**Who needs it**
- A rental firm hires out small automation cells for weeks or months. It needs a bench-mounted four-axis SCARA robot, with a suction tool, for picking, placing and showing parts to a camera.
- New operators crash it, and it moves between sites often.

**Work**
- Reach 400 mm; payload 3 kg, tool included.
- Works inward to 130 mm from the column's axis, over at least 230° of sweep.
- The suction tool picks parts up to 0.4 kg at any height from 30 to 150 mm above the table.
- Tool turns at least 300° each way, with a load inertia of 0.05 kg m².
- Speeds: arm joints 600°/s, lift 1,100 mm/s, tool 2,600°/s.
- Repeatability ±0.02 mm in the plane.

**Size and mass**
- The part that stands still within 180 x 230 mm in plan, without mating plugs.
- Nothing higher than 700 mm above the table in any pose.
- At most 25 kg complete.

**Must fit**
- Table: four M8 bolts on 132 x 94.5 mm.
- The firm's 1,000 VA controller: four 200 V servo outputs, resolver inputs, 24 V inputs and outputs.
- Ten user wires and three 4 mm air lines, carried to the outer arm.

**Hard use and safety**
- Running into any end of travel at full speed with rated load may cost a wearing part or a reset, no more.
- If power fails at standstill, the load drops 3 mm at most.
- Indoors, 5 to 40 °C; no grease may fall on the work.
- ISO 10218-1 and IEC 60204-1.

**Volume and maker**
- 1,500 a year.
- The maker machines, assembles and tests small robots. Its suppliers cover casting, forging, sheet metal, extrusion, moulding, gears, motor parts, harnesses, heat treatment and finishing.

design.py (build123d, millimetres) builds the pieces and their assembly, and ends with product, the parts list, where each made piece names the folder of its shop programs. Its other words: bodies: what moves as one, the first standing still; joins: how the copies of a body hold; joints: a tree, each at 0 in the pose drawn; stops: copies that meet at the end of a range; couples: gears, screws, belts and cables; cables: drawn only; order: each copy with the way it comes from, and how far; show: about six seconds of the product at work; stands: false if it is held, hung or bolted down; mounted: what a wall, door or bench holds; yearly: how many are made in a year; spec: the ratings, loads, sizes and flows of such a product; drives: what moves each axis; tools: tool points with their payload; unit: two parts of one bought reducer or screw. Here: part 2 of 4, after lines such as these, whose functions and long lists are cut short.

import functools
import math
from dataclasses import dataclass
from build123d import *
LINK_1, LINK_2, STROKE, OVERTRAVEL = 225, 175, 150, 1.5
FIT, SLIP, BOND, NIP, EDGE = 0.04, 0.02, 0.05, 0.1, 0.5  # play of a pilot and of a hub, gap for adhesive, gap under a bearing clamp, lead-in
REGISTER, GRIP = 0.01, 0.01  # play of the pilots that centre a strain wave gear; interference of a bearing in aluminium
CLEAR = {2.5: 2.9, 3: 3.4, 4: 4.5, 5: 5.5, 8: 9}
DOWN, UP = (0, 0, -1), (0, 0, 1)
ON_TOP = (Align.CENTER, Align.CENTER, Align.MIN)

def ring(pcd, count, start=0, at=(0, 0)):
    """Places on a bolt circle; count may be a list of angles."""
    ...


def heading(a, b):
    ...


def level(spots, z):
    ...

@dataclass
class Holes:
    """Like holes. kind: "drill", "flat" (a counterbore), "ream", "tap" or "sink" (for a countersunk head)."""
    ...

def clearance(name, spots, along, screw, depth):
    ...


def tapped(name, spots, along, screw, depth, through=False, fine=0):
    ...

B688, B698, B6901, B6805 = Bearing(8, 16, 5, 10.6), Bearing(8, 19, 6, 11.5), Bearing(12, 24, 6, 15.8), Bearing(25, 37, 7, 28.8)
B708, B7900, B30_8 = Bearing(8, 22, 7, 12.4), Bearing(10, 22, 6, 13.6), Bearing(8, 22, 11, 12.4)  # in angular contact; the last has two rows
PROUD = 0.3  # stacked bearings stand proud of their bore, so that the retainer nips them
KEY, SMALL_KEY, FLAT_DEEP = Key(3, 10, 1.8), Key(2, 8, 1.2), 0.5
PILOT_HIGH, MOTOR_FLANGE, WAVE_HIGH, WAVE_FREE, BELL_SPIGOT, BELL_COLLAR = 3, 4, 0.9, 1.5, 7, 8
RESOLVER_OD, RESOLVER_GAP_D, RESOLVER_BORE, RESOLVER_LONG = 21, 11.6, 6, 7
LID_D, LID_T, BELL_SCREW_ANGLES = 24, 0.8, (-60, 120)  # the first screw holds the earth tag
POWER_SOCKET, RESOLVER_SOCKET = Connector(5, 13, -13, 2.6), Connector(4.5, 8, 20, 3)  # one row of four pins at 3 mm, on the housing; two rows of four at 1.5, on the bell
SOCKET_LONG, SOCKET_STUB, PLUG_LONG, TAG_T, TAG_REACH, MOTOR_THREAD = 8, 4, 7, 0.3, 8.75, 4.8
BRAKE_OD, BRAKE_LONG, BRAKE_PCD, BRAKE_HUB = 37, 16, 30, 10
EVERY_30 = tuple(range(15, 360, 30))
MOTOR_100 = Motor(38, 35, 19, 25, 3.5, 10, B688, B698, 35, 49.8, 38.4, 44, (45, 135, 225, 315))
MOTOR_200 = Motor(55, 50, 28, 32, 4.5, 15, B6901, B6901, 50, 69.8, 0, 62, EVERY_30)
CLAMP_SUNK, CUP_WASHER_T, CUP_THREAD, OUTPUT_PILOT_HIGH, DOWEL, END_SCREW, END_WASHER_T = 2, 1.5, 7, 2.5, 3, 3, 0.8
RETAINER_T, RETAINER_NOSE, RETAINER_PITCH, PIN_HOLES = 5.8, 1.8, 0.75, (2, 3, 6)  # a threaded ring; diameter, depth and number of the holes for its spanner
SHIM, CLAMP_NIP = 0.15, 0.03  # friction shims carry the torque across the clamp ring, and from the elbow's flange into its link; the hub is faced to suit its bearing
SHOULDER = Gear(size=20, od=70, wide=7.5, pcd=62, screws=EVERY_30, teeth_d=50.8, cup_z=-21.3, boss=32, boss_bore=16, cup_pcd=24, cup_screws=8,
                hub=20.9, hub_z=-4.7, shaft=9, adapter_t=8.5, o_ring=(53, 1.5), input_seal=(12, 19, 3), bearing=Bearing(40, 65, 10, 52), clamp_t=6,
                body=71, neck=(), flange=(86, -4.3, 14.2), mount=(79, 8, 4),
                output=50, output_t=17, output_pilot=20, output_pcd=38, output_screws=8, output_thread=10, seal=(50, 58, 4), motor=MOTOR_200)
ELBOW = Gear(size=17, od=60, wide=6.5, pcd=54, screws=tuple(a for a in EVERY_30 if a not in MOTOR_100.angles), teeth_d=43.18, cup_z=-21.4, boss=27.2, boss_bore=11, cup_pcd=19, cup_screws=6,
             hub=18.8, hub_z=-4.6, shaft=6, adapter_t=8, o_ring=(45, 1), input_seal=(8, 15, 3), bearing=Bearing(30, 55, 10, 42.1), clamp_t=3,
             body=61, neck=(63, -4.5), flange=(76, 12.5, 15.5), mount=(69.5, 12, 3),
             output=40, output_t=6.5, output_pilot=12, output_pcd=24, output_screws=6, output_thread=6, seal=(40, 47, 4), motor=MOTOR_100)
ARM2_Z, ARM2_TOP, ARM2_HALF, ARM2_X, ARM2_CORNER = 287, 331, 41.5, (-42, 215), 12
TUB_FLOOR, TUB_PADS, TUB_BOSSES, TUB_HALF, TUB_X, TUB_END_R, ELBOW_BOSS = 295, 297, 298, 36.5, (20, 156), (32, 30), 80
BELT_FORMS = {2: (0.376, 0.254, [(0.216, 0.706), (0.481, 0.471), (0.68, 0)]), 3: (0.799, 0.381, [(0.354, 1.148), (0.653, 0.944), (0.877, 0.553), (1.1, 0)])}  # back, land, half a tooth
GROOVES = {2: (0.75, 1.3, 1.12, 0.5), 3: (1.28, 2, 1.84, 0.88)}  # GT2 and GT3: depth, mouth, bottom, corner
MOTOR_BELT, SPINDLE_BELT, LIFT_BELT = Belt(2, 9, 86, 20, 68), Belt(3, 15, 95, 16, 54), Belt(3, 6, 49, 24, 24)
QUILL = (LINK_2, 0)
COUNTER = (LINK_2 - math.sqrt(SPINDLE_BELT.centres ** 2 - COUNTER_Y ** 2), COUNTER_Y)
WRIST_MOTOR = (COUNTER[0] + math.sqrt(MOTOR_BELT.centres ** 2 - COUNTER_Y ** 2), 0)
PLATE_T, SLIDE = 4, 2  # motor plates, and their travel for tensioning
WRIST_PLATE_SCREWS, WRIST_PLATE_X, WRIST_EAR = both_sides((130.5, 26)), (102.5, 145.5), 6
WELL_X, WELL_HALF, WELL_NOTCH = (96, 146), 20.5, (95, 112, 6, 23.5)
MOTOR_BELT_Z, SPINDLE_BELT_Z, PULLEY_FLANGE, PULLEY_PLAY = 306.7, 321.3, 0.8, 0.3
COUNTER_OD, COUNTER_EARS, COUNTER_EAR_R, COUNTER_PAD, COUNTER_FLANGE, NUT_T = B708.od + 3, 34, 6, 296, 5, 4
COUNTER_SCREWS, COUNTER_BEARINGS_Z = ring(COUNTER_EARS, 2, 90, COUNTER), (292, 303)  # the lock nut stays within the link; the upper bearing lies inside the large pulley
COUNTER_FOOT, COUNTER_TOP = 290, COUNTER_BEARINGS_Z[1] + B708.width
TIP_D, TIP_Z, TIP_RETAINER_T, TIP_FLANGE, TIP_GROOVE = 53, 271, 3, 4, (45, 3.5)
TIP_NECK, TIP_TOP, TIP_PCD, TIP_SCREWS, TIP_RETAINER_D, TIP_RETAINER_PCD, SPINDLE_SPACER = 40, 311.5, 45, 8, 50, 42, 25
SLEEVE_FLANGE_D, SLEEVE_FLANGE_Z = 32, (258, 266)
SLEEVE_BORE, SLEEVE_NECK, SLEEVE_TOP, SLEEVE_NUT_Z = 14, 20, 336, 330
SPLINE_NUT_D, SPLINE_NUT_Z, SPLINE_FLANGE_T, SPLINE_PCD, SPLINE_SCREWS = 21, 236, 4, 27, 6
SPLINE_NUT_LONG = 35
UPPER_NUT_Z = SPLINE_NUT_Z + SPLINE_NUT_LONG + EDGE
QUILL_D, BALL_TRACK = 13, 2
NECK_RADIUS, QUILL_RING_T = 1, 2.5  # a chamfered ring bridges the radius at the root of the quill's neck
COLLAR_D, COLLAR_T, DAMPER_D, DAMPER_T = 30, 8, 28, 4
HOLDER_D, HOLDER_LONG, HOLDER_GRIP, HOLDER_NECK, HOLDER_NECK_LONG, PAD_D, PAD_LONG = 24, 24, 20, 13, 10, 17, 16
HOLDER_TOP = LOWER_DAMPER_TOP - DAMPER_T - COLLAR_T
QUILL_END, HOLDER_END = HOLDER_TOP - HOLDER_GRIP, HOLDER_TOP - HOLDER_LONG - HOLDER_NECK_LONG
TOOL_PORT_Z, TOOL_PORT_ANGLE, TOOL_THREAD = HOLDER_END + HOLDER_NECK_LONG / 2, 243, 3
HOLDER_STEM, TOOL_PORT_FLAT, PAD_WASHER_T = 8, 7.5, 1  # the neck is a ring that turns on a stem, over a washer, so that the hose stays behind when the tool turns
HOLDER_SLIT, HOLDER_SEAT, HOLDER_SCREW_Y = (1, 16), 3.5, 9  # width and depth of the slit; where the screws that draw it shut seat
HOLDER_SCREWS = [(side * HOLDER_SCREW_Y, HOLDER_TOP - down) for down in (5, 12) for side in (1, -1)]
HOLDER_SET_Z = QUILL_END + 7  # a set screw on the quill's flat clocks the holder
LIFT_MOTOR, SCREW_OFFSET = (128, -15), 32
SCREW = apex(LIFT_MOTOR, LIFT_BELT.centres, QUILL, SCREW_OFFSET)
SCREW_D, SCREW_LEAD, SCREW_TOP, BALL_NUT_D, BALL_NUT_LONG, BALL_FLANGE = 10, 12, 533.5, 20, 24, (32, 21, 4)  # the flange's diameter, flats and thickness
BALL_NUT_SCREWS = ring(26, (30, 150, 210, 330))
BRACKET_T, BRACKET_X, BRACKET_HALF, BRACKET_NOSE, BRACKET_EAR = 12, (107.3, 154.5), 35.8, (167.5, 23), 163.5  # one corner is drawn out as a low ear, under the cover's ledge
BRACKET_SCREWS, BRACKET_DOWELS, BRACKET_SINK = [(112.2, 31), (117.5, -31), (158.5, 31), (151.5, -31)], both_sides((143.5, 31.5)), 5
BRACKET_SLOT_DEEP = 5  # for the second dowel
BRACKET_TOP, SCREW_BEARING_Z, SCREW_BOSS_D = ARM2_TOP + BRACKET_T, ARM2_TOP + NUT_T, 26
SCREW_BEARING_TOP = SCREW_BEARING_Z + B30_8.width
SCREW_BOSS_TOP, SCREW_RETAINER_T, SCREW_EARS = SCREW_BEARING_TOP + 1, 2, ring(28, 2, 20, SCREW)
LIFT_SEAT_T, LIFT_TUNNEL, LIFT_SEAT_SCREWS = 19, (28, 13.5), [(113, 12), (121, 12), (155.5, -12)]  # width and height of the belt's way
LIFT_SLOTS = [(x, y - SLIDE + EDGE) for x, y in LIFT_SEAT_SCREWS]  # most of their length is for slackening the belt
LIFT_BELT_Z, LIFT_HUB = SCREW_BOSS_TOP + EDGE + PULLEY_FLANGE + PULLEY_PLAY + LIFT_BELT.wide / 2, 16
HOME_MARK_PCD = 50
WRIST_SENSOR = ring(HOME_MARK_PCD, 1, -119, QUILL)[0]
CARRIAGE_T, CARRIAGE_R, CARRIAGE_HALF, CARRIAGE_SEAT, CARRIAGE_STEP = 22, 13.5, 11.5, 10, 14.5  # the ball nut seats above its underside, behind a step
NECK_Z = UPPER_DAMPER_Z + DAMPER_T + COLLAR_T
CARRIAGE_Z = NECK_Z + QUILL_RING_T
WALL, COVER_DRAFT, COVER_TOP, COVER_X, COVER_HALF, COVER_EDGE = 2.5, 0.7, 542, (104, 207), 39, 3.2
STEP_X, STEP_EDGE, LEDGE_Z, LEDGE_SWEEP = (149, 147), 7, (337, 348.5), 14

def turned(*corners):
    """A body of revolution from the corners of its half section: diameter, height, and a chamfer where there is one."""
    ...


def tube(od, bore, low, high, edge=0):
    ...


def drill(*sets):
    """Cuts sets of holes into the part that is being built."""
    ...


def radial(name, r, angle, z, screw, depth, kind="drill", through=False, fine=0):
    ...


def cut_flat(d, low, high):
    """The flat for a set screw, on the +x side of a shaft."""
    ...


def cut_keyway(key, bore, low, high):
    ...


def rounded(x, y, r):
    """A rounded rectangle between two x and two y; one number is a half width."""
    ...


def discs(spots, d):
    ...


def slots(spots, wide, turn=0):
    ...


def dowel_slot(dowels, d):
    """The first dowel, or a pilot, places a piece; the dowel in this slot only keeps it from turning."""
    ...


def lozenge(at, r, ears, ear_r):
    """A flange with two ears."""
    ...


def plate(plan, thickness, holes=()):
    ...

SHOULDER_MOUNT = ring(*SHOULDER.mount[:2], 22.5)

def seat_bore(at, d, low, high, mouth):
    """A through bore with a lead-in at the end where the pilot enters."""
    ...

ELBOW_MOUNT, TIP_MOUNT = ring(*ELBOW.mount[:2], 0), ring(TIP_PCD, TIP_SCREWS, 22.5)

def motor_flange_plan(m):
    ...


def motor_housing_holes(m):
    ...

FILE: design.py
def motor_housing(m):
    b, seat, room, pilot = m.front_bearing, m.stator + BOND, m.stator - 2.4, m.pilot - REGISTER
    with BuildPart() as housing:
        add(turned((b.inner + 2, -PILOT_HIGH), (pilot, -PILOT_HIGH, EDGE), (pilot, 0), (m.flange, 0), (m.flange, MOTOR_FLANGE), (m.od, MOTOR_FLANGE),
                   (m.od, m.joint_z), (seat, m.joint_z, 0.3), (seat, m.stack_z), (room, m.stack_z), (room, m.front), (b.od - GRIP, m.front, 0.3),
                   (b.od - GRIP, m.front - b.width), (b.inner + 2, m.front - b.width)))
        if m.flats:
            with BuildSketch() as corners:
                Circle(m.flange)
                add(motor_flange_plan(m), mode=Mode.SUBTRACT)
            extrude(corners.sketch, MOTOR_FLANGE, mode=Mode.SUBTRACT)
        drill(*motor_housing_holes(m))
    return housing.part


BRAKE_SCREWS = ring(BRAKE_PCD, 3, 60)


def motor_bell_holes(m):
    return [tapped("brake", level(BRAKE_SCREWS, m.length), DOWN, 2.5, 5),
            radial("resolver socket", m.od / 2, RESOLVER_SOCKET.angle, m.sockets[RESOLVER_SOCKET], SOCKET_STUB, m.od / 2 - RESOLVER_OD / 2 + 0.5, through=True),
            *[radial("housing screw", m.stator / 2, a, m.bell_z + BELL_SPIGOT / 2, 2.5, 5.5, "tap") for a in BELL_SCREW_ANGLES]]


def motor_bell(m):
    b, web = m.bearing, m.bell_z + m.bearing.width + WAVE_HIGH
    with BuildPart() as bell:
        add(turned((b.od + SLIP, m.bell_z, 0.3), (m.stator, m.bell_z, EDGE), (m.stator, m.joint_z), (m.od, m.joint_z), (m.od, m.length, EDGE), (LID_D + BOND, m.length),
                   (LID_D + BOND, m.length - LID_T), (RESOLVER_OD + BOND, m.length - LID_T, 0.3), (RESOLVER_OD + BOND, m.resolver_z), (b.bore + 4, m.resolver_z),
                   (b.bore + 4, web), (b.od + SLIP, web)))
        drill(*motor_bell_holes(m)[0 if m is MOTOR_100 else 1:])
    return bell.part


def motor_shaft(m, nose, tail=0):
    """The rotor's shaft between its two bearings, with a drive end and a seat for the resolver."""
    journal, seat, collar, end = m.bearing.bore, m.rotor_bore - BOND, m.rotor_bore + 2, m.length + (tail or -LID_T - 0.4)
    return turned(*nose, (journal, m.front), (m.rotor_bore, m.front), (m.rotor_bore, m.stack_z - 3), (collar, m.stack_z - 3), (collar, m.stack_z), (seat, m.stack_z),
                  (seat, m.bell_z, 0.2), (journal, m.bell_z), (journal, m.resolver_z, 0.3), (RESOLVER_BORE - BOND, m.resolver_z), (RESOLVER_BORE - BOND, end, 0.3), (0, end))


def gear_shaft_end(g):
    """Tip and shoulder of the shaft that carries a wave generator, and the height of its set screws."""
    return g.hub_z + 2 * NIP - g.motor_z, g.generator_z - g.motor_z, g.hub_z / 2 - g.motor_z


def end_hole(tip):
    return tapped("end screw", [(0, 0, tip)], UP, END_SCREW, 2 * END_SCREW + 0.5)


def gear_shaft(g):
    tip, shoulder, _ = gear_shaft_end(g)
    with BuildPart() as shaft:
        add(motor_shaft(g.motor, [(0, tip), (g.shaft - SLIP, tip, 0.3), (g.shaft - SLIP, shoulder), (g.motor.bearing.bore, shoulder, 0.3)]))
        drill(end_hole(tip))
    return shaft.part


def make_motor_housing():
    return motor_housing(MOTOR_100)


def make_large_motor_housing():
    return motor_housing(MOTOR_200)


def make_motor_bell():
    return motor_bell(MOTOR_100)


def make_large_motor_bell():
    return motor_bell(MOTOR_200)


def make_motor_lid():
    return plate(discs([(0, 0)], LID_D), LID_T)


KEY_Z = sum(gear_shaft_end(SHOULDER)[:2]) / 2
WRIST_MOTOR_Z, LIFT_MOTOR_Z = TUB_PADS, BRACKET_TOP + LIFT_SEAT_T
PULLEY_SHAFT, MOTOR_HUB, MOTOR_HUB_TOP, BRAKE_SHAFT = 6, 11, 318, 8.5
MOTOR_PULLEY_Z = MOTOR_BELT_Z - MOTOR_BELT.wide / 2 - PULLEY_PLAY
WRIST_SHOULDER = WRIST_MOTOR_Z - MOTOR_PULLEY_Z + PULLEY_FLANGE
LIFT_SHOULDER, LIFT_PULLEY_Z = MOTOR_100.front - B698.width, LIFT_BELT_Z - LIFT_BELT.wide / 2 - PULLEY_PLAY  # the pulley bears on the front bearing's inner ring
WRIST_TIP, LIFT_TIP = WRIST_MOTOR_Z - MOTOR_HUB_TOP + 2 * NIP, LIFT_PULLEY_Z - LIFT_MOTOR_Z + 2 * NIP  # each shaft ends short, so that its end screw clamps the pulley
WRIST_KEY_Z, LIFT_KEY_Z = WRIST_SHOULDER - SMALL_KEY.long / 2 - 1, LIFT_TIP + SMALL_KEY.long / 2 + 1
ELBOW_FLATS = [(ELBOW.shaft, gear_shaft_end(ELBOW)[0], gear_shaft_end(ELBOW)[2] + 2)]  # diameter, from, to
BRAKE_FLATS = [(RESOLVER_BORE, MOTOR_100.length, MOTOR_100.length + BRAKE_SHAFT)]


def with_flats(shaft, flats):
    with BuildPart() as body:
        add(shaft)
        for flat in flats:
            cut_flat(*flat)
    return body.part


def key_blank(key):
    with BuildPart() as body:
        with BuildSketch():
            SlotOverall(key.long, key.wide)
        extrude(amount=key.wide)
    return body.part


def make_key(key):
    with BuildPart() as body:
        add(key_blank(key))
        chamfer(body.edges().group_by(Axis.Z)[0] + body.edges().group_by(Axis.Z)[-1], 0.2)
    return body.part


def key_seat(key, d, z):
    """The floor of a keyseat on the +y side of a shaft."""
    return Plane((0, d / 2 - key.seat, z), x_dir=UP, z_dir=(0, 1, 0)).location


def cut_keyseat(key, d, z):
    add(key_seat(key, d, z) * key_blank(key), mode=Mode.SUBTRACT)


def make_shoulder_motor_shaft():
    with BuildPart() as shaft:
        add(gear_shaft(SHOULDER))
        cut_keyseat(KEY, SHOULDER.shaft, KEY_Z)
    return shaft.part


def make_elbow_motor_shaft():
    return with_flats(gear_shaft(ELBOW), ELBOW_FLATS)


def make_wrist_motor_shaft():
    nose = PULLEY_SHAFT - SLIP
    with BuildPart() as shaft:
        add(motor_shaft(MOTOR_100, [(0, WRIST_TIP), (nose, WRIST_TIP, 0.3), (nose, WRIST_SHOULDER), (B698.bore, WRIST_SHOULDER, 0.3)]))
        cut_keyseat(SMALL_KEY, PULLEY_SHAFT, WRIST_KEY_Z)
        drill(end_hole(WRIST_TIP))
    return shaft.part


def make_lift_motor_shaft():
    nose = B698.bore - SLIP
    with BuildPart() as shaft:
        add(with_flats(motor_shaft(MOTOR_100, [(0, LIFT_TIP), (nose, LIFT_TIP, 0.3), (nose, LIFT_SHOULDER), (B698.bore, LIFT_SHOULDER)], BRAKE_SHAFT), BRAKE_FLATS))
        cut_keyseat(SMALL_KEY, B698.bore, LIFT_KEY_Z)
        drill(end_hole(LIFT_TIP))
    return shaft.part


def make_stator(m):
    with BuildPart() as stack:
        add(tube(m.stator, m.stator_bore, m.stack_z, m.stack_z + m.stack))
        with Locations((0, 0, m.stack_z)), PolarLocations(m.stator_bore / 2, 12):  # slot mouths
            Box(2.4, 1.2, m.stack, align=ON_TOP, mode=Mode.SUBTRACT)
    return stack.part


def make_windings(m):
    with BuildPart() as coils:
        for z in (m.stack_z - m.end_turns, m.stack_z + m.stack):
            add(tube(m.stator - 4.4, m.stator_bore + 2.6, z, z + m.end_turns, 1))
    return coils.part


def make_rotor(m):
    with BuildPart() as rotor:
        add(tube(m.stator_bore - 1, m.rotor_bore, m.stack_z, m.stack_z + m.stack))
        with Locations((0, 0, m.stack_z)), PolarLocations(m.stator_bore / 2, 10):  # between the magnets
            Box(4, 0.5, m.stack, align=ON_TOP, mode=Mode.SUBTRACT)
    return rotor.part


def make_resolver_stator():
    return tube(RESOLVER_OD, RESOLVER_GAP_D, 0, RESOLVER_LONG, 0.3)


def make_resolver_rotor():
    return tube(RESOLVER_GAP_D - 0.6, RESOLVER_BORE, 0, RESOLVER_LONG - 0.6)


def make_wave_washer(od, bore, thick):
    wave, turns = (WAVE_HIGH + 0.2 - thick) / 2, [math.radians(10 * k) for k in range(36)]
    rims = [Edge.make_spline([(d / 2 * math.cos(a), d / 2 * math.sin(a), wave + wave * math.cos(3 * a)) for a in turns], periodic=True) for d in (bore, od)]
    with BuildPart() as washer:
        extrude(Face.make_surface_from_curves(*rims), amount=thick, dir=UP)
    return washer.part


def plug_tongue(c, tight=0):
    with BuildPart() as tongue:
        with BuildSketch(Plane.XY.offset(-SOCKET_LONG / 2)) as keyed:
            add(rounded((0.6, c.high - 0.6), c.wide / 2 - 0.6 + tight, 0.2))
            with Locations((c.high - 0.6, c.wide / 2 - 0.6)):
                Rectangle(1.5, 1.5, rotation=45, mode=Mode.SUBTRACT)
        extrude(keyed.sketch, SOCKET_LONG / 2)
    return tongue.part


def make_motor_socket(c):
    """Stands on the motor with x outward; its mouth looks down, and its stub lines the hole for the wires."""
    with BuildPart() as socket:
        extrude(rounded((0, c.high), c.wide / 2, 0.8), SOCKET_LONG / 2, both=True)
        with Locations(Plane.YZ):
            add(tube(SOCKET_STUB - BOND, 3, -c.stub, 0))
        add(plug_tongue(c), mode=Mode.SUBTRACT)
    return socket.part


def make_motor_plug(c):
    with BuildPart() as plug:
        extrude(Pos(0, 0, -SOCKET_LONG / 2) * rounded((0.2, c.high), c.wide / 2, 0.8), PLUG_LONG, dir=DOWN)
        add(plug_tongue(c, SLIP))
    return plug.part


def make_earth_tag():
    with BuildSketch() as plan:
        Circle(2.4)
        with Locations((TAG_REACH / 2, 0)):
            SlotCenterToCenter(TAG_REACH, 2.5)
        for x, d in ((0, 2.7), (TAG_REACH, 1.2)):
            add(discs([(x, 0)], d), mode=Mode.SUBTRACT)
    return plate(plan.sketch, TAG_T)


BRAKE_DISC = (24, 1.5, 4.5)  # diameter and its two faces


def make_brake():
    d, low, high = BRAKE_DISC
    with BuildPart() as brake:
        add(turned((BRAKE_HUB + 1, 0), (BRAKE_OD, 0), (BRAKE_OD, BRAKE_LONG, EDGE), (BRAKE_HUB + 1, BRAKE_LONG), (BRAKE_HUB + 1, high), (d + 1, high), (d + 1, low), (BRAKE_HUB + 1, low)))
        drill(clearance("screws", level(BRAKE_SCREWS, 0), UP, 2.5, BRAKE_LONG))
    return brake.part


def make_brake_disc():
    d, low, high = BRAKE_DISC
    with BuildPart() as disc:
        add(turned((0, EDGE), (BRAKE_HUB, EDGE), (BRAKE_HUB, low + BOND), (d, low + BOND), (d, high - BOND), (BRAKE_HUB, high - BOND), (BRAKE_HUB, BRAKE_SHAFT), (0, BRAKE_SHAFT)))
        add(with_flats(turned((0, 0), (RESOLVER_BORE, 0), (RESOLVER_BORE, BRAKE_SHAFT), (0, BRAKE_SHAFT)), [(RESOLVER_BORE + SLIP, 0, BRAKE_SHAFT)]), mode=Mode.SUBTRACT)
    return disc.part


# ---------------------------------------------------------------- joint gears

def spline_screws(g):
    return ring(g.pcd, g.screws)


def cup_screws(g):
    return ring(g.cup_pcd, g.cup_screws, 180 / g.cup_screws)


def o_ring_step(g):
    """Diameter and depth of the step that squeezes the O-ring by a fifth."""
    bore, cord = g.o_ring
    return bore + 2.25 * cord, 0.8 * cord


GEAR_MOUNTS = {SHOULDER: SHOULDER_MOUNT, ELBOW: ELBOW_MOUNT}


def gear_housing_holes(g):
    _, low, high = g.flange
    return [tapped("circular spline", level(spline_screws(g), 0), DOWN, 3, 7), clearance("mounting screws", level(GEAR_MOUNTS[g], high), DOWN, g.mount[2], high - low)]


def retainer_thread(g, spare=0):
    """Diameter, pitch, from, to."""
    return g.retainer, RETAINER_PITCH, g.retainer_z, g.bearing_z - RETAINER_NOSE + spare


def gear_housing(g):
    """It centres in its link by the flange."""
    (flange, low, high), b, (step, deep), (d, pitch, end, thread_top) = g.flange, g.bearing, o_ring_step(g), retainer_thread(g, 0.3)
    room, relief, run_out = round(1.03 * g.teeth_d, 1), b.inner + 4, thread_top + 1.5 * pitch
    neck = [(g.body, g.neck[1]), (*g.neck, 0.3), (g.neck[0], low)] if g.neck else [(g.body, low)]
    with BuildPart() as housing:
        add(turned((d, end), (g.body, end, 0.3), *neck, (flange - FIT, low, 0.3), (flange - FIT, high, EDGE), (g.od, high, EDGE), (g.od, 0), (step, 0), (step, -deep), (room, -deep),
                   (room, g.clamp_z + 1), (relief, g.clamp_z + 1), (relief, g.clamp_z), (b.od, g.clamp_z), (b.od, run_out, 0.3), (d - pitch, run_out), (d - pitch, thread_top), (d, thread_top)))
        drill(*gear_housing_holes(g))
    return housing.part


def bearing_retainer_holes(g):
    d, deep, count = PIN_HOLES
    return [Holes("pin spanner", level(ring((g.seal[1] + g.retainer - 1) / 2, count), g.retainer_z), UP, d, deep)]


def bearing_retainer(g):
    """A ring that is screwed in with sealing threadlocker, and presses the split outer ring shut."""
    (_, seal, wide), (d, _, low, high), nose, bore = g.seal, retainer_thread(g), g.bearing.od - 2 * NIP, g.bearing.inner + 2
    with BuildPart() as retainer:
        add(turned((seal, low, 0.3), (d, low, EDGE), (d, high, EDGE), (nose, high), (nose, g.bearing_z, 0.3), (bore, g.bearing_z), (bore, low + wide + 0.3), (seal, low + wide + 0.3)))
        drill(*bearing_retainer_holes(g))
    return retainer.part


def output_flange_holes(g):
    return [tapped("cup", level(cup_screws(g), g.stub_z), DOWN, 3, CUP_THREAD),
            tapped("link", level(ring(g.output_pcd, g.output_screws), g.output_z), UP, 4, g.output_thread),
            Holes("dowel", level(g.dowel, g.output_z), UP, DOWEL - SLIP, 4.5, "ream")]


def output_flange(g):
    b, face, hub, pilot, spigot = g.bearing, g.output_z, g.stub_z, g.output_pilot - FIT, g.boss_bore - REGISTER
    with BuildPart() as flange:
        add(turned((0, face - OUTPUT_PILOT_HIGH), (pilot, face - OUTPUT_PILOT_HIGH, EDGE), (pilot, face), (g.output, face, 0.3), (g.output, g.bearing_z, 0.8),
                   (b.bore, g.bearing_z), (b.bore, hub, 0.3), (spigot, hub), (spigot, g.cup_z + 2, EDGE), (0, g.cup_z + 2)))
        drill(*output_flange_holes(g))
    return flange.part


def clamp_ring_holes(g):
    return [clearance("cup screws", level(cup_screws(g), g.cup_z - SHIM), DOWN, 3, g.clamp_t + CLAMP_SUNK - SHIM)]


def clamp_ring(g):
    """Its middle reaches into the bearing, which stiffens it."""
    od, bore, spigot, low, high = g.bearing.inner - 3, g.boss_bore + 0.2, g.bearing.bore - 0.2, g.clamp_z - CLAMP_SUNK, g.cup_z - SHIM
    with BuildPart() as clamp:
        add(turned((bore, low, 0.3), (spigot, low, 0.3), (spigot, g.clamp_z), (od, g.clamp_z, 0.3), (od, g.cup_z - 1), (g.boss, g.cup_z - 1), (g.boss, high), (bore, high)))
        drill(*clamp_ring_holes(g))
    return clamp.part


def shim_od(g):
    return min(g.boss, g.bearing.bore) - 0.5


def make_friction_shim(g):
    with BuildPart() as shim:
        add(tube(shim_od(g), g.boss_bore + 0.2, 0, SHIM))
        drill(clearance("cup screws", level(cup_screws(g), 0), UP, 3, SHIM))
    return shim.part


def make_link_shim():
    """Between the elbow's output flange and the first link: its six screws then hold 90 N m, against the peak of 34."""
    _, link, dowel = output_flange_holes(ELBOW)
    with BuildPart() as shim:
        add(tube(ELBOW.output - 1, ELBOW.output_pilot + 0.2, ELBOW.output_z - SHIM, ELBOW.output_z))
        drill(clearance("screws", link.spots, DOWN, link.d, SHIM), clearance("dowel", dowel.spots, DOWN, DOWEL, SHIM))
    return shim.part


def cup_washer_plan(g):
    with BuildSketch() as plan:
        Circle(g.boss / 2 + 0.25)
        Circle(g.boss_bore / 2 - 1.5, mode=Mode.SUBTRACT)
        add(discs(cup_screws(g), CLEAR[3]), mode=Mode.SUBTRACT)
    return plan.sketch


def motor_adapter_holes(g):
    """The large motor goes on with the gear's screws; the small one has blind holes of its own."""
    motor = [] if g.motor.pcd == g.pcd else [tapped("motor", level(ring(g.motor.pcd, g.motor.angles), g.motor_z), DOWN, 3, MOTOR_THREAD)]
    return [clearance("gear screws", level(spline_screws(g), g.wide), UP, 3, g.adapter_t), *motor]


def input_seal_z(g):
    """The back of the seal on the motor's shaft, whose lip looks toward the grease."""
    return g.wide + o_ring_step(g)[1] + g.input_seal[2]


def motor_adapter(g):
    """It shuts the gear's room."""
    (step, deep), (shaft, seal, _), od, recess = o_ring_step(g), g.input_seal, g.od - REGISTER, g.motor_z - PILOT_HIGH - 0.2
    with BuildPart() as adapter:
        add(turned((step, g.wide), (od, g.wide, EDGE), (od, g.motor_z, 0.3), (g.motor.pilot, g.motor_z, EDGE), (g.motor.pilot, recess), (shaft + 2, recess), (shaft + 2, input_seal_z(g)),
                   (seal, input_seal_z(g)), (seal, g.wide + deep, 0.3), (step, g.wide + deep)))
        drill(*motor_adapter_holes(g))
    return adapter.part


def make_shoulder_gear_housing():
    return gear_housing(SHOULDER)


def make_elbow_gear_housing():
    return gear_housing(ELBOW)


def make_shoulder_bearing_retainer():
    return bearing_retainer(SHOULDER)


def make_elbow_bearing_retainer():
    return bearing_retainer(ELBOW)


def make_shoulder_output_flange():
    return output_flange(SHOULDER)


def make_elbow_output_flange():
    return output_flange(ELBOW)


def make_shoulder_clamp_ring():
    return clamp_ring(SHOULDER)


def make_elbow_clamp_ring():
    return clamp_ring(ELBOW)


def make_shoulder_cup_washer():
    return plate(cup_washer_plan(SHOULDER), CUP_WASHER_T)


def make_elbow_cup_washer():
    return plate(cup_washer_plan(ELBOW), CUP_WASHER_T)


def make_shoulder_motor_adapter():
    return motor_adapter(SHOULDER)


def make_elbow_motor_adapter():
    return motor_adapter(ELBOW)


def make_circular_spline(g):
    with BuildPart() as spline:
        add(tube(g.od, 1.002 * g.teeth_d, 0, g.wide, 0.01 * g.od))
        drill(Holes("screws", level(ring(g.pcd, EVERY_30), 0), UP, 3.5, g.wide))
    return spline.part


def make_flexspline(g):
    d, t, low = 0.993 * g.teeth_d, 0.012 * g.teeth_d, g.cup_z
    with BuildPart() as cup:
        add(turned((g.boss_bore, low), (g.boss, low), (g.boss, low + t / 2), (d - 8 * t, low + t / 2), (d - t, low + 4 * t), (d - t, -t), (d, 0), (d, g.wide), (d - 3 * t, g.wide),
                   (d - 3 * t, low + 4.5 * t), (d - 9 * t, low + 1.5 * t), (g.boss, low + 1.5 * t), (g.boss, g.boss_z), (g.boss_bore, g.boss_z)))
        drill(Holes("screws", level(cup_screws(g), low), UP, 3.5, g.boss_z - low))
    return cup.part


def make_wave_generator(g):
    ball, track, top = 0.07 * g.teeth_d, 0.82 * g.teeth_d, g.generator_z
    with BuildPart() as plug:
        add(turned((g.shaft, g.hub_z), (g.hub, g.hub_z), (g.hub, 0), (0.95 * g.teeth_d, 0), (0.95 * g.teeth_d, top), (track + 0.8 * ball, top), (track + 0.8 * ball, g.wide / 2),
                   (track - 0.8 * ball, g.wide / 2), (track - 0.8 * ball, top), (g.shaft, top)))
        with Locations((0, 0, g.wide / 2)), PolarLocations(track / 2, 23):
            Sphere(ball / 2)
        if g is SHOULDER:
            cut_keyway(KEY, g.shaft, g.hub_z, top)
        drill(*[radial("set screw", g.hub / 2, a, g.hub_z / 2, 3, g.hub / 2 - 1) for a in (0, -90)])
    return plug.part


def make_roller_ring(b, outer):
    """One ring of a crossed roller bearing."""
    mid, half, edge = b.width / 2, 0.27 * b.width, 0.05 * b.width
    if outer:
        d = b.inner + 0.5
        return turned((d, 0), (b.od, 0, edge), (b.od, b.width, edge), (d, b.width), (d, mid + half), (d + 2 * half, mid), (d, mid - half))
    d = b.inner - 0.5
    return turned((b.bore, 0, edge), (d, 0), (d, mid - half), (b.inner, mid - half), (b.inner + 2 * half, mid), (b.inner, mid + half), (d, mid + half), (d, b.width), (b.bore, b.width, edge))


def make_lip_seal(bore, od, wide):
    """Its back lies on z = 0."""
    section = [(0.93, 0), (1, 0.1), (1, 0.9), (0.93, 1), (0.76, 1), (0.72, 0.28), (0.3, 0.28), (0.36, 0.88), (0.23, 0.95), (0, 0.72), (0.2, 0.28), (0.22, 0)]
    return turned(*[(bore + across * (od - bore), along * wide) for across, along in section])


def make_o_ring(bore, cord):
    with BuildPart() as seal:
        Torus((bore + cord) / 2, cord / 2)
    return seal.part


def make_buffer(stop):
    """A block of solid urethane that is met end on."""
    inner, outer = stop.radii
    return plate(rounded((outer - inner) / 2, stop.high / 2, 1), stop.buffer)


# ---------------------------------------------------------------- belts and pulleys

MOTOR_TURN, COUNTER_TURN = [heading(WRIST_MOTOR, COUNTER) + a for a in MOTOR_BELT.grooves]
PINION_TURN, SPINDLE_GROOVE = [heading(COUNTER, QUILL) + a for a in SPINDLE_BELT.grooves]
SPINDLE_TURN = SPINDLE_GROOVE - 21 * 360 / SPINDLE_BELT.second
LIFT_MOTOR_TURN, SCREW_TURN = [heading(LIFT_MOTOR, SCREW) + a for a in LIFT_BELT.grooves]

def make_belt(belt):
    (back, land, half), (r1, r2), c, a = BELT_FORMS[belt.pitch], belt.radii, belt.centres, belt.slope
    run, wrap = c * math.cos(a), r2 * (math.pi - 2 * a)

    def along(s, h):  # s round the pitch line from the first pulley, h outside it
        if s < run:
            return (r1 + h) * math.sin(a) + s * math.cos(a), (r1 + h) * math.cos(a) - s * math.sin(a)
        if s < run + wrap:
            t = math.pi / 2 - a - (s - run) / r2
            return c + (r2 + h) * math.cos(t), (r2 + h) * math.sin(t)
        s -= run + wrap
        if s < run:
            return c + (r2 + h) * math.sin(a) - s * math.cos(a), -(r2 + h) * math.cos(a) - s * math.sin(a)
        t = a - math.pi / 2 - (s - run) / r1
        return (r1 + h) * math.cos(t), (r1 + h) * math.sin(t)

    tooth = [(-u, deep) for u, deep in half[::-1]] + half
    (x1, y1), (x2, y2) = along(0, back), along(run, back)
    with BuildPart() as loop:
        with BuildLine() as outside:
            Line((x1, y1), (x2, y2))
            ThreePointArc((x2, y2), (c + r2 + back, 0), (x2, -y2))
            Line((x2, -y2), (x1, -y1))
            ThreePointArc((x1, -y1), (-r1 - back, 0), (x1, y1))
        teeth = Wire.make_polygon([along((k + 0.5) * belt.pitch + u, -land - deep) for k in range(belt.teeth) for u, deep in tooth])
        extrude(Face(outside.wire(), [teeth]), belt.wide, dir=UP)
    return loop.part


def tooth_face(belt, mid):
    return mid - belt.wide / 2 - PULLEY_PLAY, mid + belt.wide / 2 + PULLEY_PLAY


def tooth_ring(belt, teeth, mid, turn=0):
    deep, mouth, bottom, corner = GROOVES[belt.pitch]
    r, (low, high) = teeth * belt.pitch / (2 * math.pi) - BELT_FORMS[belt.pitch][1], tooth_face(belt, mid)
    with BuildSketch() as groove:
        Polygon((0.3, mouth / 2), (-deep, bottom / 2), (-deep, -bottom / 2), (0.3, -mouth / 2), align=None)
        fillet(groove.vertices().sort_by(Axis.X)[:2], corner)
    with BuildPart() as wheel:
        with BuildSketch(Plane.XY.offset(low)):
            Circle(r)
            with PolarLocations(r, teeth, turn):
                add(groove.sketch, mode=Mode.SUBTRACT)
        extrude(amount=high - low)
    return wheel.part


def pulley(bore, rings, steps, key=None):
    """Toothed rings, plain steps (diameter, from, to), a bore, and a keyway on +y."""
    with BuildPart() as body:
        add(rings)
        for d, low, high in steps:
            with Locations((0, 0, low)):
                Cylinder(d / 2, high - low, align=ON_TOP)
        Hole(bore / 2, 2 * COVER_TOP)
        if key:
            cut_keyway(key, bore, 0, COVER_TOP)
    return body.part


def flanges(d, belt, mid):
    low, high = tooth_face(belt, mid)
    return [(d, low - PULLEY_FLANGE, low), (d, high, high + PULLEY_FLANGE)]


SMALL_FLANGE, PINION_FLANGE, LARGE_FLANGE, LIFT_FLANGE = 14, 17.5, 55, 25
RING_SHOULDER, COUNTER_COLLAR, COUNTER_WEB = B708.inner - 0.2, 1, 1.5
SPINDLE_BEARINGS_Z = (TIP_Z, TIP_Z + B6805.width + SPINDLE_SPACER)
SPINDLE_HUB_Z = SPINDLE_BEARINGS_Z[1] + B6805.width
SLEEVE_KEY_Z, COUNTER_END = SPINDLE_HUB_Z + KEY.long, tooth_face(SPINDLE_BELT, SPINDLE_BELT_Z)[1] + PULLEY_FLANGE
SCREW_PULLEY_TOP = tooth_face(LIFT_BELT, LIFT_BELT_Z)[1]
SCREW_KEY_Z = (SCREW_BEARING_TOP + SCREW_PULLEY_TOP) / 2


def make_wrist_motor_pulley():
    rims = flanges(SMALL_FLANGE, MOTOR_BELT, MOTOR_BELT_Z)
    return pulley(PULLEY_SHAFT, [tooth_ring(MOTOR_BELT, MOTOR_BELT.first, MOTOR_BELT_Z)], [*rims, (MOTOR_HUB, rims[1][2], MOTOR_HUB_TOP)], SMALL_KEY)


def make_counter_pulley():
    """Its large wheel is a bell over the upper bearing; it is pressed on its shaft."""
    (under, over), seat, room = flanges(PINION_FLANGE, SPINDLE_BELT, SPINDLE_BELT_Z), COUNTER_TOP + COUNTER_COLLAR, COUNTER_OD + 2
    rings = [tooth_ring(MOTOR_BELT, MOTOR_BELT.second, MOTOR_BELT_Z), tooth_ring(SPINDLE_BELT, SPINDLE_BELT.first, SPINDLE_BELT_Z, PINION_TURN - COUNTER_TURN)]
    with BuildPart() as wheel:
        add(pulley(B708.bore, rings, [(room + 3, seat, seat + COUNTER_WEB), (PINION_FLANGE, seat, under[2]), over]))
        extrude(Pos(0, 0, seat) * discs([(0, 0)], room), MOTOR_BELT.wide + 1, dir=DOWN, mode=Mode.SUBTRACT)
    return wheel.part


def make_spindle_pulley():
    under, over = flanges(LARGE_FLANGE, SPINDLE_BELT, SPINDLE_BELT_Z)
    steps = [(B6805.inner - 0.2, SPINDLE_HUB_Z, under[1]), under, (LARGE_FLANGE, over[1], SLEEVE_NUT_Z)]
    with BuildPart() as wheel:
        add(pulley(SLEEVE_NECK, [tooth_ring(SPINDLE_BELT, SPINDLE_BELT.second, SPINDLE_BELT_Z)], steps, KEY))
        drill(Holes("home mark", level(ring(HOME_MARK_PCD, 1, heading(QUILL, WRIST_SENSOR) - SPINDLE_TURN), SLEEVE_NUT_Z), DOWN, 6, SLEEVE_NUT_Z - over[1]))
    return wheel.part


def make_lift_pulley():
    """It has the upper flange only, and so drops into the slack belt."""
    over, hub_top = flanges(LIFT_FLANGE, LIFT_BELT, LIFT_BELT_Z)[1], LIFT_MOTOR_Z - PILOT_HIGH - EDGE
    steps = [over, (LIFT_HUB, over[2], hub_top), (B698.inner + 0.3, hub_top, LIFT_MOTOR_Z + LIFT_SHOULDER)]
    return pulley(B698.bore, [tooth_ring(LIFT_BELT, LIFT_BELT.first, LIFT_BELT_Z)], steps, SMALL_KEY)


def make_screw_pulley():
    """It has the lower flange only; of steel, as the lock nut clamps it between the screw's shoulder and the bearing."""
    under = flanges(LIFT_FLANGE, LIFT_BELT, LIFT_BELT_Z)[0]
    return pulley(B30_8.bore, [tooth_ring(LIFT_BELT, LIFT_BELT.second, LIFT_BELT_Z)], [(RING_SHOULDER, SCREW_BEARING_TOP, under[1]), under], SMALL_KEY)


# ---------------------------------------------------------------- wrist drive

def motor_plate_holes(at):
    return [tapped("motor", level(ring(MOTOR_100.pcd, MOTOR_100.angles, at=at), PLATE_T), DOWN, 3, PLATE_T, True)]


WRIST_PLATE_HOLES = [*motor_plate_holes(WRIST_MOTOR), tapped("ears", level(WRIST_PLATE_SCREWS, PLATE_T), DOWN, 4, PLATE_T, True)]


def wrist_motor_plate_plan():
    (x, y), half = WRIST_PLATE_SCREWS[0], WELL_HALF + 1
    with BuildSketch() as plan:
        add(rounded(WRIST_PLATE_X, half, 6))
        add(rounded((x - WRIST_EAR, x + WRIST_EAR), y + WRIST_EAR, 3))
        fillet([v for v in plan.vertices() if abs(v.X - x) == WRIST_EAR and abs(v.Y) == half], 2)
        add(discs([WRIST_MOTOR], MOTOR_100.pilot + 0.3), mode=Mode.SUBTRACT)
    return plan.sketch


def make_wrist_motor_plate():
    return plate(wrist_motor_plate_plan(), PLATE_T, WRIST_PLATE_HOLES)


COUNTER_FLANGE_TOP = COUNTER_PAD + COUNTER_FLANGE
CARTRIDGE_HOLES = [tapped("ears", level(ring(COUNTER_EARS, 2), COUNTER_FLANGE_TOP), DOWN, 4, COUNTER_FLANGE, True)]


def cartridge_plan():
    return lozenge((0, 0), COUNTER_OD / 2 + 0.2, ring(COUNTER_EARS, 2), COUNTER_EAR_R)


def make_counter_cartridge():
    """Two bearings lie back to back on its shoulders."""
    (low, upper), seat, way = COUNTER_BEARINGS_Z, B708.od + SLIP, B708.od - 3
    with BuildPart() as cartridge:
        add(turned((seat, COUNTER_FOOT, 0.3), (COUNTER_OD, COUNTER_FOOT, 0.3), (COUNTER_OD, COUNTER_TOP, 0.3), (seat, COUNTER_TOP, 0.3), (seat, upper), (way, upper),
                   (way, low + B708.width), (seat, low + B708.width)))
        with BuildSketch(Plane.XY.offset(COUNTER_PAD)) as flange:
            add(cartridge_plan())
            Circle(seat / 2, mode=Mode.SUBTRACT)
        extrude(flange.sketch, COUNTER_FLANGE, dir=UP)
        drill(*CARTRIDGE_HOLES)
    return cartridge.part


def bearing_spacer(b, length):
    """It is faced to suit the housing's shoulders, so that the lock nut clamps the inner rings solid at a light preload."""
    return tube(b.inner - 0.2, b.bore + 0.1, 0, length, 0.2)


def make_counter_spacer():
    return bearing_spacer(B708, COUNTER_BEARINGS_Z[1] - COUNTER_BEARINGS_Z[0] - B708.width)


COUNTER_THREAD = (B708.bore, 0.75, COUNTER_BEARINGS_Z[0] - NUT_T, COUNTER_BEARINGS_Z[0] + 1.5)  # diameter, pitch, from, to
COUNTER_PRESS = 0.02


def make_countershaft():
    d, tip, seat = B708.bore, COUNTER_THREAD[2], COUNTER_TOP + COUNTER_COLLAR
    return turned((0, tip), (d, tip, 0.6), (d, COUNTER_TOP), (RING_SHOULDER, COUNTER_TOP), (RING_SHOULDER, seat), (d + COUNTER_PRESS, seat), (d + COUNTER_PRESS, COUNTER_END, EDGE), (0, COUNTER_END))


TIP_FACE_Z, TIP_SEAT_Z, TIP_RETAINER_SCREWS, TIP_LIP = TIP_Z + PROUD, ARM2_Z - TIP_FLANGE, ring(TIP_RETAINER_PCD, 4), 33
TIP_HOLES = [Holes("counterbores", level(TIP_MOUNT, TIP_FACE_Z), UP, 6, TIP_SEAT_Z - TIP_FACE_Z, "flat"), clearance("mounting screws", level(TIP_MOUNT, TIP_SEAT_Z), UP, 3, TIP_FLANGE),
             tapped("retainer", level(TIP_RETAINER_SCREWS, TIP_FACE_Z), UP, 2.5, 6)]


def make_spindle_housing():
    (waist, wide), od, neck = TIP_GROOVE, B6805.od, TIP_NECK - FIT
    with BuildPart() as housing:
        add(turned((od, TIP_FACE_Z, 0.3), (TIP_D, TIP_FACE_Z, EDGE), (TIP_D, TIP_SEAT_Z - wide), (waist, TIP_SEAT_Z - wide), (waist, TIP_SEAT_Z), (TIP_D, TIP_SEAT_Z), (TIP_D, ARM2_Z, 0.3),
                   (neck, ARM2_Z), (neck, TIP_TOP, EDGE), (TIP_LIP, TIP_TOP), (TIP_LIP, SPINDLE_HUB_Z), (od, SPINDLE_HUB_Z)))
        drill(*TIP_HOLES)
    return housing.part


TIP_RETAINER_HOLES = [Holes("screws", level(TIP_RETAINER_SCREWS, 0), UP, CLEAR[2.5], TIP_RETAINER_T, "sink", True)]


def spindle_retainer_plan():
    with BuildSketch() as plan:
        Circle(TIP_RETAINER_D / 2)
        Circle(TIP_LIP / 2 - 1, mode=Mode.SUBTRACT)
        add(discs(TIP_MOUNT, 6.4), mode=Mode.SUBTRACT)  # a key reaches the mounting screws
    return plan.sketch


def make_spindle_retainer():
    return plate(spindle_retainer_plan(), TIP_RETAINER_T, TIP_RETAINER_HOLES)


def make_inner_spacer():
    return bearing_spacer(B6805, SPINDLE_SPACER)


def make_outer_spacer():
    return tube(B6805.od - 0.1, TIP_LIP, 0, SPINDLE_SPACER, 0.3)


SPLINE_MOUNT = ring(SPLINE_PCD, SPLINE_SCREWS, 30)
SLEEVE_HOLES = [tapped("spline nut", level(SPLINE_MOUNT, SLEEVE_FLANGE_Z[0]), UP, 2.5, 5)]
SLEEVE_THREAD, SLEEVE_STEP = (SLEEVE_NECK, 1, SLEEVE_NUT_Z - 2, SLEEVE_TOP), SPINDLE_HUB_Z - EDGE


def make_spindle_sleeve():
    """One bore seats both spline nuts."""
    (low, high), shoulder, seat_top = SLEEVE_FLANGE_Z, B6805.inner - 0.2, UPPER_NUT_Z + SPLINE_NUT_LONG
    with BuildPart() as sleeve:
        add(turned((SPLINE_NUT_D, low, 0.3), (SLEEVE_FLANGE_D, low, 0.3), (SLEEVE_FLANGE_D, high, 0.3), (shoulder, high), (shoulder, TIP_Z), (B6805.bore, TIP_Z),
                   (B6805.bore, SLEEVE_STEP, EDGE), (SLEEVE_NECK, SLEEVE_STEP), (SLEEVE_NECK, SLEEVE_TOP, 0.7), (SLEEVE_BORE, SLEEVE_TOP), (SLEEVE_BORE, seat_top), (SPLINE_NUT_D, seat_top)))
        cut_keyseat(KEY, SLEEVE_NECK, SLEEVE_KEY_Z)
        drill(*SLEEVE_HOLES)
    return sleeve.part


QUILL_NUT_Z, QUILL_NUT_T, TRACKS = CARRIAGE_Z + CARRIAGE_T, 5, ring(QUILL_D + 0.4, (90, 270))
QUILL_BEARINGS_Z = (CARRIAGE_Z, QUILL_NUT_Z - B7900.width)


def make_quill():
    top = QUILL_NUT_Z + QUILL_NUT_T
    with BuildPart() as quill:
        add(turned((0, QUILL_END), (QUILL_D, QUILL_END, EDGE), (QUILL_D, NECK_Z), (B7900.bore, NECK_Z), (B7900.bore, top, EDGE), (0, top)))
        fillet(quill.edges().filter_by(GeomType.CIRCLE).filter_by_position(Axis.Z, NECK_Z - NIP, NECK_Z + NIP).sort_by(SortBy.RADIUS)[0], NECK_RADIUS)
        drill(Holes("ball tracks", level(TRACKS, QUILL_END), UP, BALL_TRACK, NECK_Z - QUILL_END + NECK_RADIUS))
        cut_flat(QUILL_D, QUILL_END + 2, HOLDER_TOP - 2)
    return quill.part


def make_quill_ring():
    od, bore = B7900.inner - 0.2, B7900.bore + 0.1
    return turned((bore, 0, NECK_RADIUS - 0.3), (od, 0), (od, QUILL_RING_T, 0.2), (bore, QUILL_RING_T))


def make_quill_spacer():
    return bearing_spacer(B7900, CARRIAGE_T - 2 * B7900.width)


def spline_nut(low):
    with BuildPart() as body:
        add(tube(SPLINE_NUT_D - SLIP, QUILL_D + FIT, low, low + SPLINE_NUT_LONG, EDGE))
        extrude(Pos(0, 0, low + 2) * discs(TRACKS, BALL_TRACK - FIT), SPLINE_NUT_LONG - 4)
    return body.part


def make_spline_nut():
    seat = SLEEVE_FLANGE_Z[0]
    with BuildPart() as nut:
        add(spline_nut(SPLINE_NUT_Z))
        add(tube(SLEEVE_FLANGE_D, SPLINE_NUT_D - 1, seat - SPLINE_FLANGE_T, seat, 0.3))
        drill(clearance("screws", level(SPLINE_MOUNT, seat), DOWN, 2.5, SPLINE_FLANGE_T))
    return nut.part


def make_upper_spline_nut():
    return spline_nut(UPPER_NUT_Z)


COLLAR_SCREW_X, COLLAR_SEAT, COLLAR_SLIT = 10.5, 4, 1.2


def make_stop_collar():
    with BuildPart() as collar:
        add(tube(COLLAR_D, QUILL_D, 0, COLLAR_T, 0.3))
        Box(COLLAR_D, COLLAR_SLIT, COLLAR_T, align=(Align.MIN, Align.CENTER, Align.MIN), mode=Mode.SUBTRACT)
        mouth = [(COLLAR_SCREW_X, COLLAR_SEAT, COLLAR_T / 2)]
        drill(Holes("head", mouth, (0, 1, 0), 6, COLLAR_D / 2), clearance("screw", mouth, (0, -1, 0), 3, COLLAR_SEAT), Holes("thread", mouth, (0, -1, 0), 3, COLLAR_D))
    return collar.part


def make_damper():
    return tube(DAMPER_D, QUILL_D + 0.4, 0, DAMPER_T, EDGE)


# ---------------------------------------------------------------- lift drive

CHASE_X, CHASE_WIDE, SCREW_LIP = 109, 10, B30_8.od - 3.5
CHASE = [(CHASE_X - 2.2, y) for y in (19.5, 22.5)]  # the two ends of the notch in which the leads pass the bracket
RETAINER_ROOM, SCREW_BOSS_T = SCREW_BEARING_Z + NIP - ARM2_TOP, SCREW_BOSS_TOP - ARM2_TOP
BRACKET_TOP_HOLES = [Holes("counterbores", level(BRACKET_SCREWS, BRACKET_T), DOWN, 7.5, BRACKET_SINK, "flat"),
                     clearance("link screws", level(BRACKET_SCREWS, BRACKET_T - BRACKET_SINK), DOWN, 4, BRACKET_T - BRACKET_SINK),
                     tapped("motor plate", level(LIFT_SEAT_SCREWS, BRACKET_T), DOWN, 3, 7.5), tapped("sensor", level([WRIST_SENSOR], BRACKET_T), DOWN, 5, BRACKET_T, True, 0.5)]
BRACKET_UNDER_HOLES = [Holes("dowel", level(BRACKET_DOWELS[:1], 0), UP, DOWEL, BRACKET_T, "ream", True), tapped("retainer", level(SCREW_EARS, RETAINER_ROOM), UP, 2.5, 5)]


def lift_bracket_plan(ear=False):
    back, front = BRACKET_X
    side = [(back, BRACKET_HALF), (front, BRACKET_HALF), BRACKET_NOSE]
    with BuildSketch() as plan:
        Polygon(*[(x, -y) for x, y in side], BRACKET_NOSE, (BRACKET_EAR if ear else front, BRACKET_HALF), side[0], align=None)
        fillet(plan.vertices(), 3)
        add(discs([QUILL], COLLAR_D + 3), mode=Mode.SUBTRACT)
    return plan.sketch


def retainer_outline(room=0):
    return lozenge(SCREW, B30_8.od / 2 + 1 + room, SCREW_EARS, 2.8 + room)


def retainer_pocket():
    return retainer_outline(0.7)


def make_lift_bracket():
    """Its underside, the seat of the screw's bearing and the dowels' hole and slot are cut in one set-up, and so place the screw to the quill."""
    with BuildPart() as bracket:
        extrude(lift_bracket_plan(True), BRACKET_T - BRACKET_SINK, dir=UP)
        extrude(lift_bracket_plan(), BRACKET_T, dir=UP)
        extrude(discs([SCREW], SCREW_BOSS_D), SCREW_BOSS_T, dir=UP)
        with BuildSketch() as notch:
            SlotCenterPoint((Vector(CHASE[0]) + Vector(CHASE[1])) / 2, CHASE[1], CHASE_WIDE)
        extrude(notch.sketch, BRACKET_T, dir=UP, mode=Mode.SUBTRACT)
        extrude(retainer_pocket(), RETAINER_ROOM, dir=UP, mode=Mode.SUBTRACT)
        extrude(dowel_slot(BRACKET_DOWELS, DOWEL), BRACKET_SLOT_DEEP, dir=UP, mode=Mode.SUBTRACT)
        seat_bore(SCREW, B30_8.od - GRIP, RETAINER_ROOM, SCREW_BEARING_TOP - ARM2_TOP, RETAINER_ROOM)
        drill(Holes("lip", level([SCREW], 0), UP, SCREW_LIP, SCREW_BOSS_T), *BRACKET_TOP_HOLES, *BRACKET_UNDER_HOLES)
    return bracket.part


def screw_retainer_plan():
    with BuildSketch() as plan:
        add(retainer_outline())
        add(discs([SCREW], SCREW_LIP - 1), mode=Mode.SUBTRACT)
        add(discs(SCREW_EARS, CLEAR[2.5]), mode=Mode.SUBTRACT)
    return plan.sketch


def make_screw_retainer():
    return plate(screw_retainer_plan(), SCREW_RETAINER_T)


LIFT_PILOT = (MOTOR_100.pilot + NIP, LIFT_SEAT_T - PILOT_HIGH - 0.3)  # diameter and floor
LIFT_SEAT_HOLES = [Holes("pulley's hub", level([LIFT_MOTOR], LIFT_PILOT[1]), DOWN, LIFT_HUB + 2, LIFT_PILOT[1] - LIFT_TUNNEL[1], through=True),
                   tapped("motor", level(ring(MOTOR_100.pcd, MOTOR_100.angles, at=LIFT_MOTOR), LIFT_SEAT_T), DOWN, 3, 6)]


def lift_seat_plan(foot=False):
    """The block under the lift motor, or the foot on which it slides."""
    (x, y), half, (_, (inner_x, inner_y), (ear_x, ear_y)) = LIFT_MOTOR, MOTOR_100.flats / 2, LIFT_SLOTS
    with BuildSketch() as plan:
        add(rounded((x - half, x + half), (y - half, y + half), 5.5))
        if foot:
            ear, long = 3.8, SLIDE + 3.8
            add(rounded((x - half, inner_x + ear), (y, inner_y + long), 3))
            add(rounded((x, ear_x + ear), (ear_y - long, ear_y + long), 3))
            fillet([v for v in plan.vertices() if (abs(v.X - x - half) < 0.01 and abs(abs(v.Y - ear_y) - long) < 0.01) or math.dist((v.X, v.Y), (inner_x + ear, y + half)) < 0.01], 4.5)
    return plan.sketch


def lift_tunnel_plan():
    with BuildSketch() as plan:
        SlotCenterPoint(SCREW, LIFT_MOTOR, LIFT_TUNNEL[0])
    return plan.sketch


def make_lift_motor_plate():
    """It bridges the belt, and is open below so that it comes down over it."""
    with BuildPart() as seat:
        extrude(lift_seat_plan(True), PLATE_T, dir=UP)
        extrude(lift_seat_plan(), LIFT_SEAT_T, dir=UP)
        extrude(lift_tunnel_plan(), LIFT_TUNNEL[1], dir=UP, mode=Mode.SUBTRACT)
        extrude(slots(LIFT_SLOTS, CLEAR[3], 90), PLATE_T, dir=UP, mode=Mode.SUBTRACT)
        seat_bore(LIFT_MOTOR, *LIFT_PILOT, LIFT_SEAT_T, LIFT_SEAT_T)
        drill(*LIFT_SEAT_HOLES)
    return seat.part


def make_ball_screw():
    tip = SCREW_BEARING_Z - NUT_T
    with BuildPart() as screw:
        add(turned((0, tip), (B30_8.bore, tip, 0.6), (B30_8.bore, SCREW_PULLEY_TOP), (SCREW_D, SCREW_PULLEY_TOP), (SCREW_D, SCREW_TOP, EDGE), (0, SCREW_TOP)))
        cut_keyseat(SMALL_KEY, B30_8.bore, SCREW_KEY_Z)
    return screw.part


def make_ball_nut():
    (across, flats, thick), bore = BALL_FLANGE, SCREW_D + 0.1
    with BuildPart() as nut:
        with BuildSketch():
            Circle(across / 2)
            Rectangle(across, flats, mode=Mode.INTERSECT)
        extrude(amount=-thick)
        add(tube(BALL_NUT_D - SLIP, bore, -thick, BALL_NUT_LONG - thick, 0.8))
        Hole(bore / 2, BALL_NUT_LONG)
        drill(tapped("screws", level(BALL_NUT_SCREWS, 0), DOWN, 3, thick, True))
    return nut.part


CARRIAGE_NUT, CARRIAGE_LIP = (SCREW_OFFSET, 0), B7900.od - 3  # the carriage is measured from the quill, with x toward the screw
CARRIAGE_SCREWS = [(SCREW_OFFSET + x, y) for x, y in BALL_NUT_SCREWS]
CARRIAGE_HOLES = [clearance("ball nut", level(CARRIAGE_SCREWS, CARRIAGE_T), DOWN, 3, CARRIAGE_T - CARRIAGE_SEAT)]


def carriage_plan():
    """It passes between the lift motor and the cover."""
    x, y = CARRIAGE_SCREWS[0]
    side = [(0, CARRIAGE_HALF), (SCREW_OFFSET + 3, CARRIAGE_HALF), (x + 3.2, y + 2.5)]
    with BuildSketch() as plan:
        Polygon(*[(x, -y) for x, y in side], *side[::-1], align=None)
        Circle(CARRIAGE_R)
        fillet([v for v in plan.vertices() if v.X > x], 3)
        fillet([v for v in plan.vertices() if abs(abs(v.Y) - CARRIAGE_HALF) < 0.01], 10)
    return plan.sketch


def make_carriage():
    """The quill's two bearings lie back to back, 25 apart at their contact lines, and take the couple of the screw's thrust: 540 N at the peak."""
    with BuildPart() as carriage:
        extrude(carriage_plan(), CARRIAGE_T, dir=UP)
        with Locations((CARRIAGE_STEP, 0, 0)):
            Box(LINK_2, LINK_2, CARRIAGE_SEAT, align=(Align.MIN, Align.CENTER, Align.MIN), mode=Mode.SUBTRACT)
        seat_bore(CARRIAGE_NUT, BALL_NUT_D, CARRIAGE_SEAT, CARRIAGE_T, CARRIAGE_SEAT)
        seat_bore((0, 0), B7900.od - GRIP, 0, B7900.width, 0)
        seat_bore((0, 0), B7900.od - GRIP, CARRIAGE_T - B7900.width, CARRIAGE_T, CARRIAGE_T)
        drill(Holes("quill", [(0, 0, 0)], UP, CARRIAGE_LIP, CARRIAGE_T), *CARRIAGE_HOLES)
    return carriage.part


# ---------------------------------------------------------------- tool

HOLDER_PAD_HOLE = Holes("suction pad", [(0, 0, HOLDER_END)], UP, 5, TOOL_THREAD + 0.6, "tap")
HOLDER_WAY = TOOL_PORT_Z + 3 - HOLDER_END  # depth of the air way above the pad
HOLDER_HOLES = [radial("air port", HOLDER_STEM / 2, TOOL_PORT_ANGLE, TOOL_PORT_Z, 2.5, HOLDER_STEM / 2 - 1, through=True),
                radial("set screw", HOLDER_D / 2, 0, HOLDER_SET_Z, 4, HOLDER_D / 2 - 5, "tap", True)]
HOLDER_CLAMP_HOLES = [Holes("heads", [(-HOLDER_D / 2, *at) for at in HOLDER_SCREWS], (1, 0, 0), 5, HOLDER_D / 2 - HOLDER_SEAT, "flat"),
                      Holes("shanks", [(-HOLDER_SEAT, *at) for at in HOLDER_SCREWS], (1, 0, 0), CLEAR[2.5], HOLDER_SEAT - HOLDER_SLIT[0] / 2),
                      tapped("clamp screws", [(-HOLDER_SLIT[0] / 2, *at) for at in HOLDER_SCREWS], (1, 0, 0), 2.5, HOLDER_D / 2 - 1.5, True)]


def make_tool_holder():
    low, bore = HOLDER_TOP - HOLDER_LONG, QUILL_D + SLIP
    with BuildPart() as holder:
        add(turned((0, HOLDER_END), (HOLDER_STEM - FIT, HOLDER_END, 0.3), (HOLDER_STEM - FIT, low), (HOLDER_D, low, 1), (HOLDER_D, HOLDER_TOP, EDGE), (bore, HOLDER_TOP, EDGE), (bore, QUILL_END), (0, QUILL_END)))
        drill(HOLDER_PAD_HOLE, Holes("air way", HOLDER_PAD_HOLE.spots, UP, HOLDER_PAD_HOLE.core, HOLDER_WAY), *HOLDER_HOLES, *HOLDER_CLAMP_HOLES)
        with Locations((0, 0, HOLDER_TOP - HOLDER_SLIT[1])):
            Box(HOLDER_SLIT[0], HOLDER_D, HOLDER_SLIT[1], align=ON_TOP, mode=Mode.SUBTRACT)
    return holder.part


def make_hose_ring():
    """A banjo ring with a groove round the stem and its port on +x; the seal on either side of the groove is left out"""
    low, high, groove = HOLDER_END + NIP, HOLDER_END + HOLDER_NECK_LONG - NIP, HOLDER_NECK - 2
    with BuildPart() as banjo:
        add(turned((0, low), (HOLDER_NECK, low, 0.3), (HOLDER_NECK, high, 0.3), (0, high)))
        with Locations(Plane.YZ.location * Pos(0, TOOL_PORT_Z)):
            Cylinder(4, TOOL_PORT_FLAT, align=ON_TOP)
        add(turned((0, low), (HOLDER_STEM, low), (HOLDER_STEM, TOOL_PORT_Z - 1.5), (groove, TOOL_PORT_Z - 1.5), (groove, TOOL_PORT_Z + 1.5), (HOLDER_STEM, TOOL_PORT_Z + 1.5),
                   (HOLDER_STEM, high), (0, high)), mode=Mode.SUBTRACT)
        drill(radial("port", TOOL_PORT_FLAT, 0, TOOL_PORT_Z, 5, TOOL_PORT_FLAT - 3, "tap", True))
    return banjo.part


def make_suction_pad():
    """A rubber bellows on a threaded spigot, which seats on z = 0."""
    end, spigot = -PAD_LONG, TOOL_THREAD + PAD_WASHER_T
    return turned((2, spigot), (5, spigot, EDGE), (5, 0), (PAD_D - 1, 0, 1), (PAD_D - 1, end + 8), (PAD_D, end + 7), (PAD_D, end + 5), (PAD_D - 3, end + 3), (PAD_D, end + EDGE),
                  (PAD_D, end), (PAD_D - 6, end + 2), (2, end + 2))


BARB_LONG = 9


def make_hose_barb():
    with BuildPart() as barb:
        add(turned((1.8, -TOOL_THREAD + 0.3), (5, -TOOL_THREAD + 0.3, 0.4), (5, 0), (2.6, 0), (2.6, BARB_LONG - 2.5), (3.4, BARB_LONG - 2.5), (2.4, BARB_LONG), (1.8, BARB_LONG)))
        add(hexagon(7, 0, 3, 1.8))
    return barb.part


# ---------------------------------------------------------------- covers

def nose_plan(z, inset, r, half):
    """The round front of the tall cover, with flanks that run back to the step."""
    r, half, reach = r - inset, half - inset, STEP_X[1] - LINK_2
    a = math.atan2(half, reach) - math.acos(r / math.hypot(half, reach))
    x, y, back = LINK_2 + r * math.cos(a), r * math.sin(a), STEP_X[1] - 5
    flank = half + (y - half) * (back - STEP_X[1]) / (x - STEP_X[1])
    with BuildSketch(Plane.XY.offset(z)) as plan:
        with BuildLine():
            Polyline((x, y), (back, flank), (back, -flank), (x, -y))
            ThreePointArc((x, -y), (LINK_2 + r, 0), (x, y))
        make_face()
    return plan.sketch
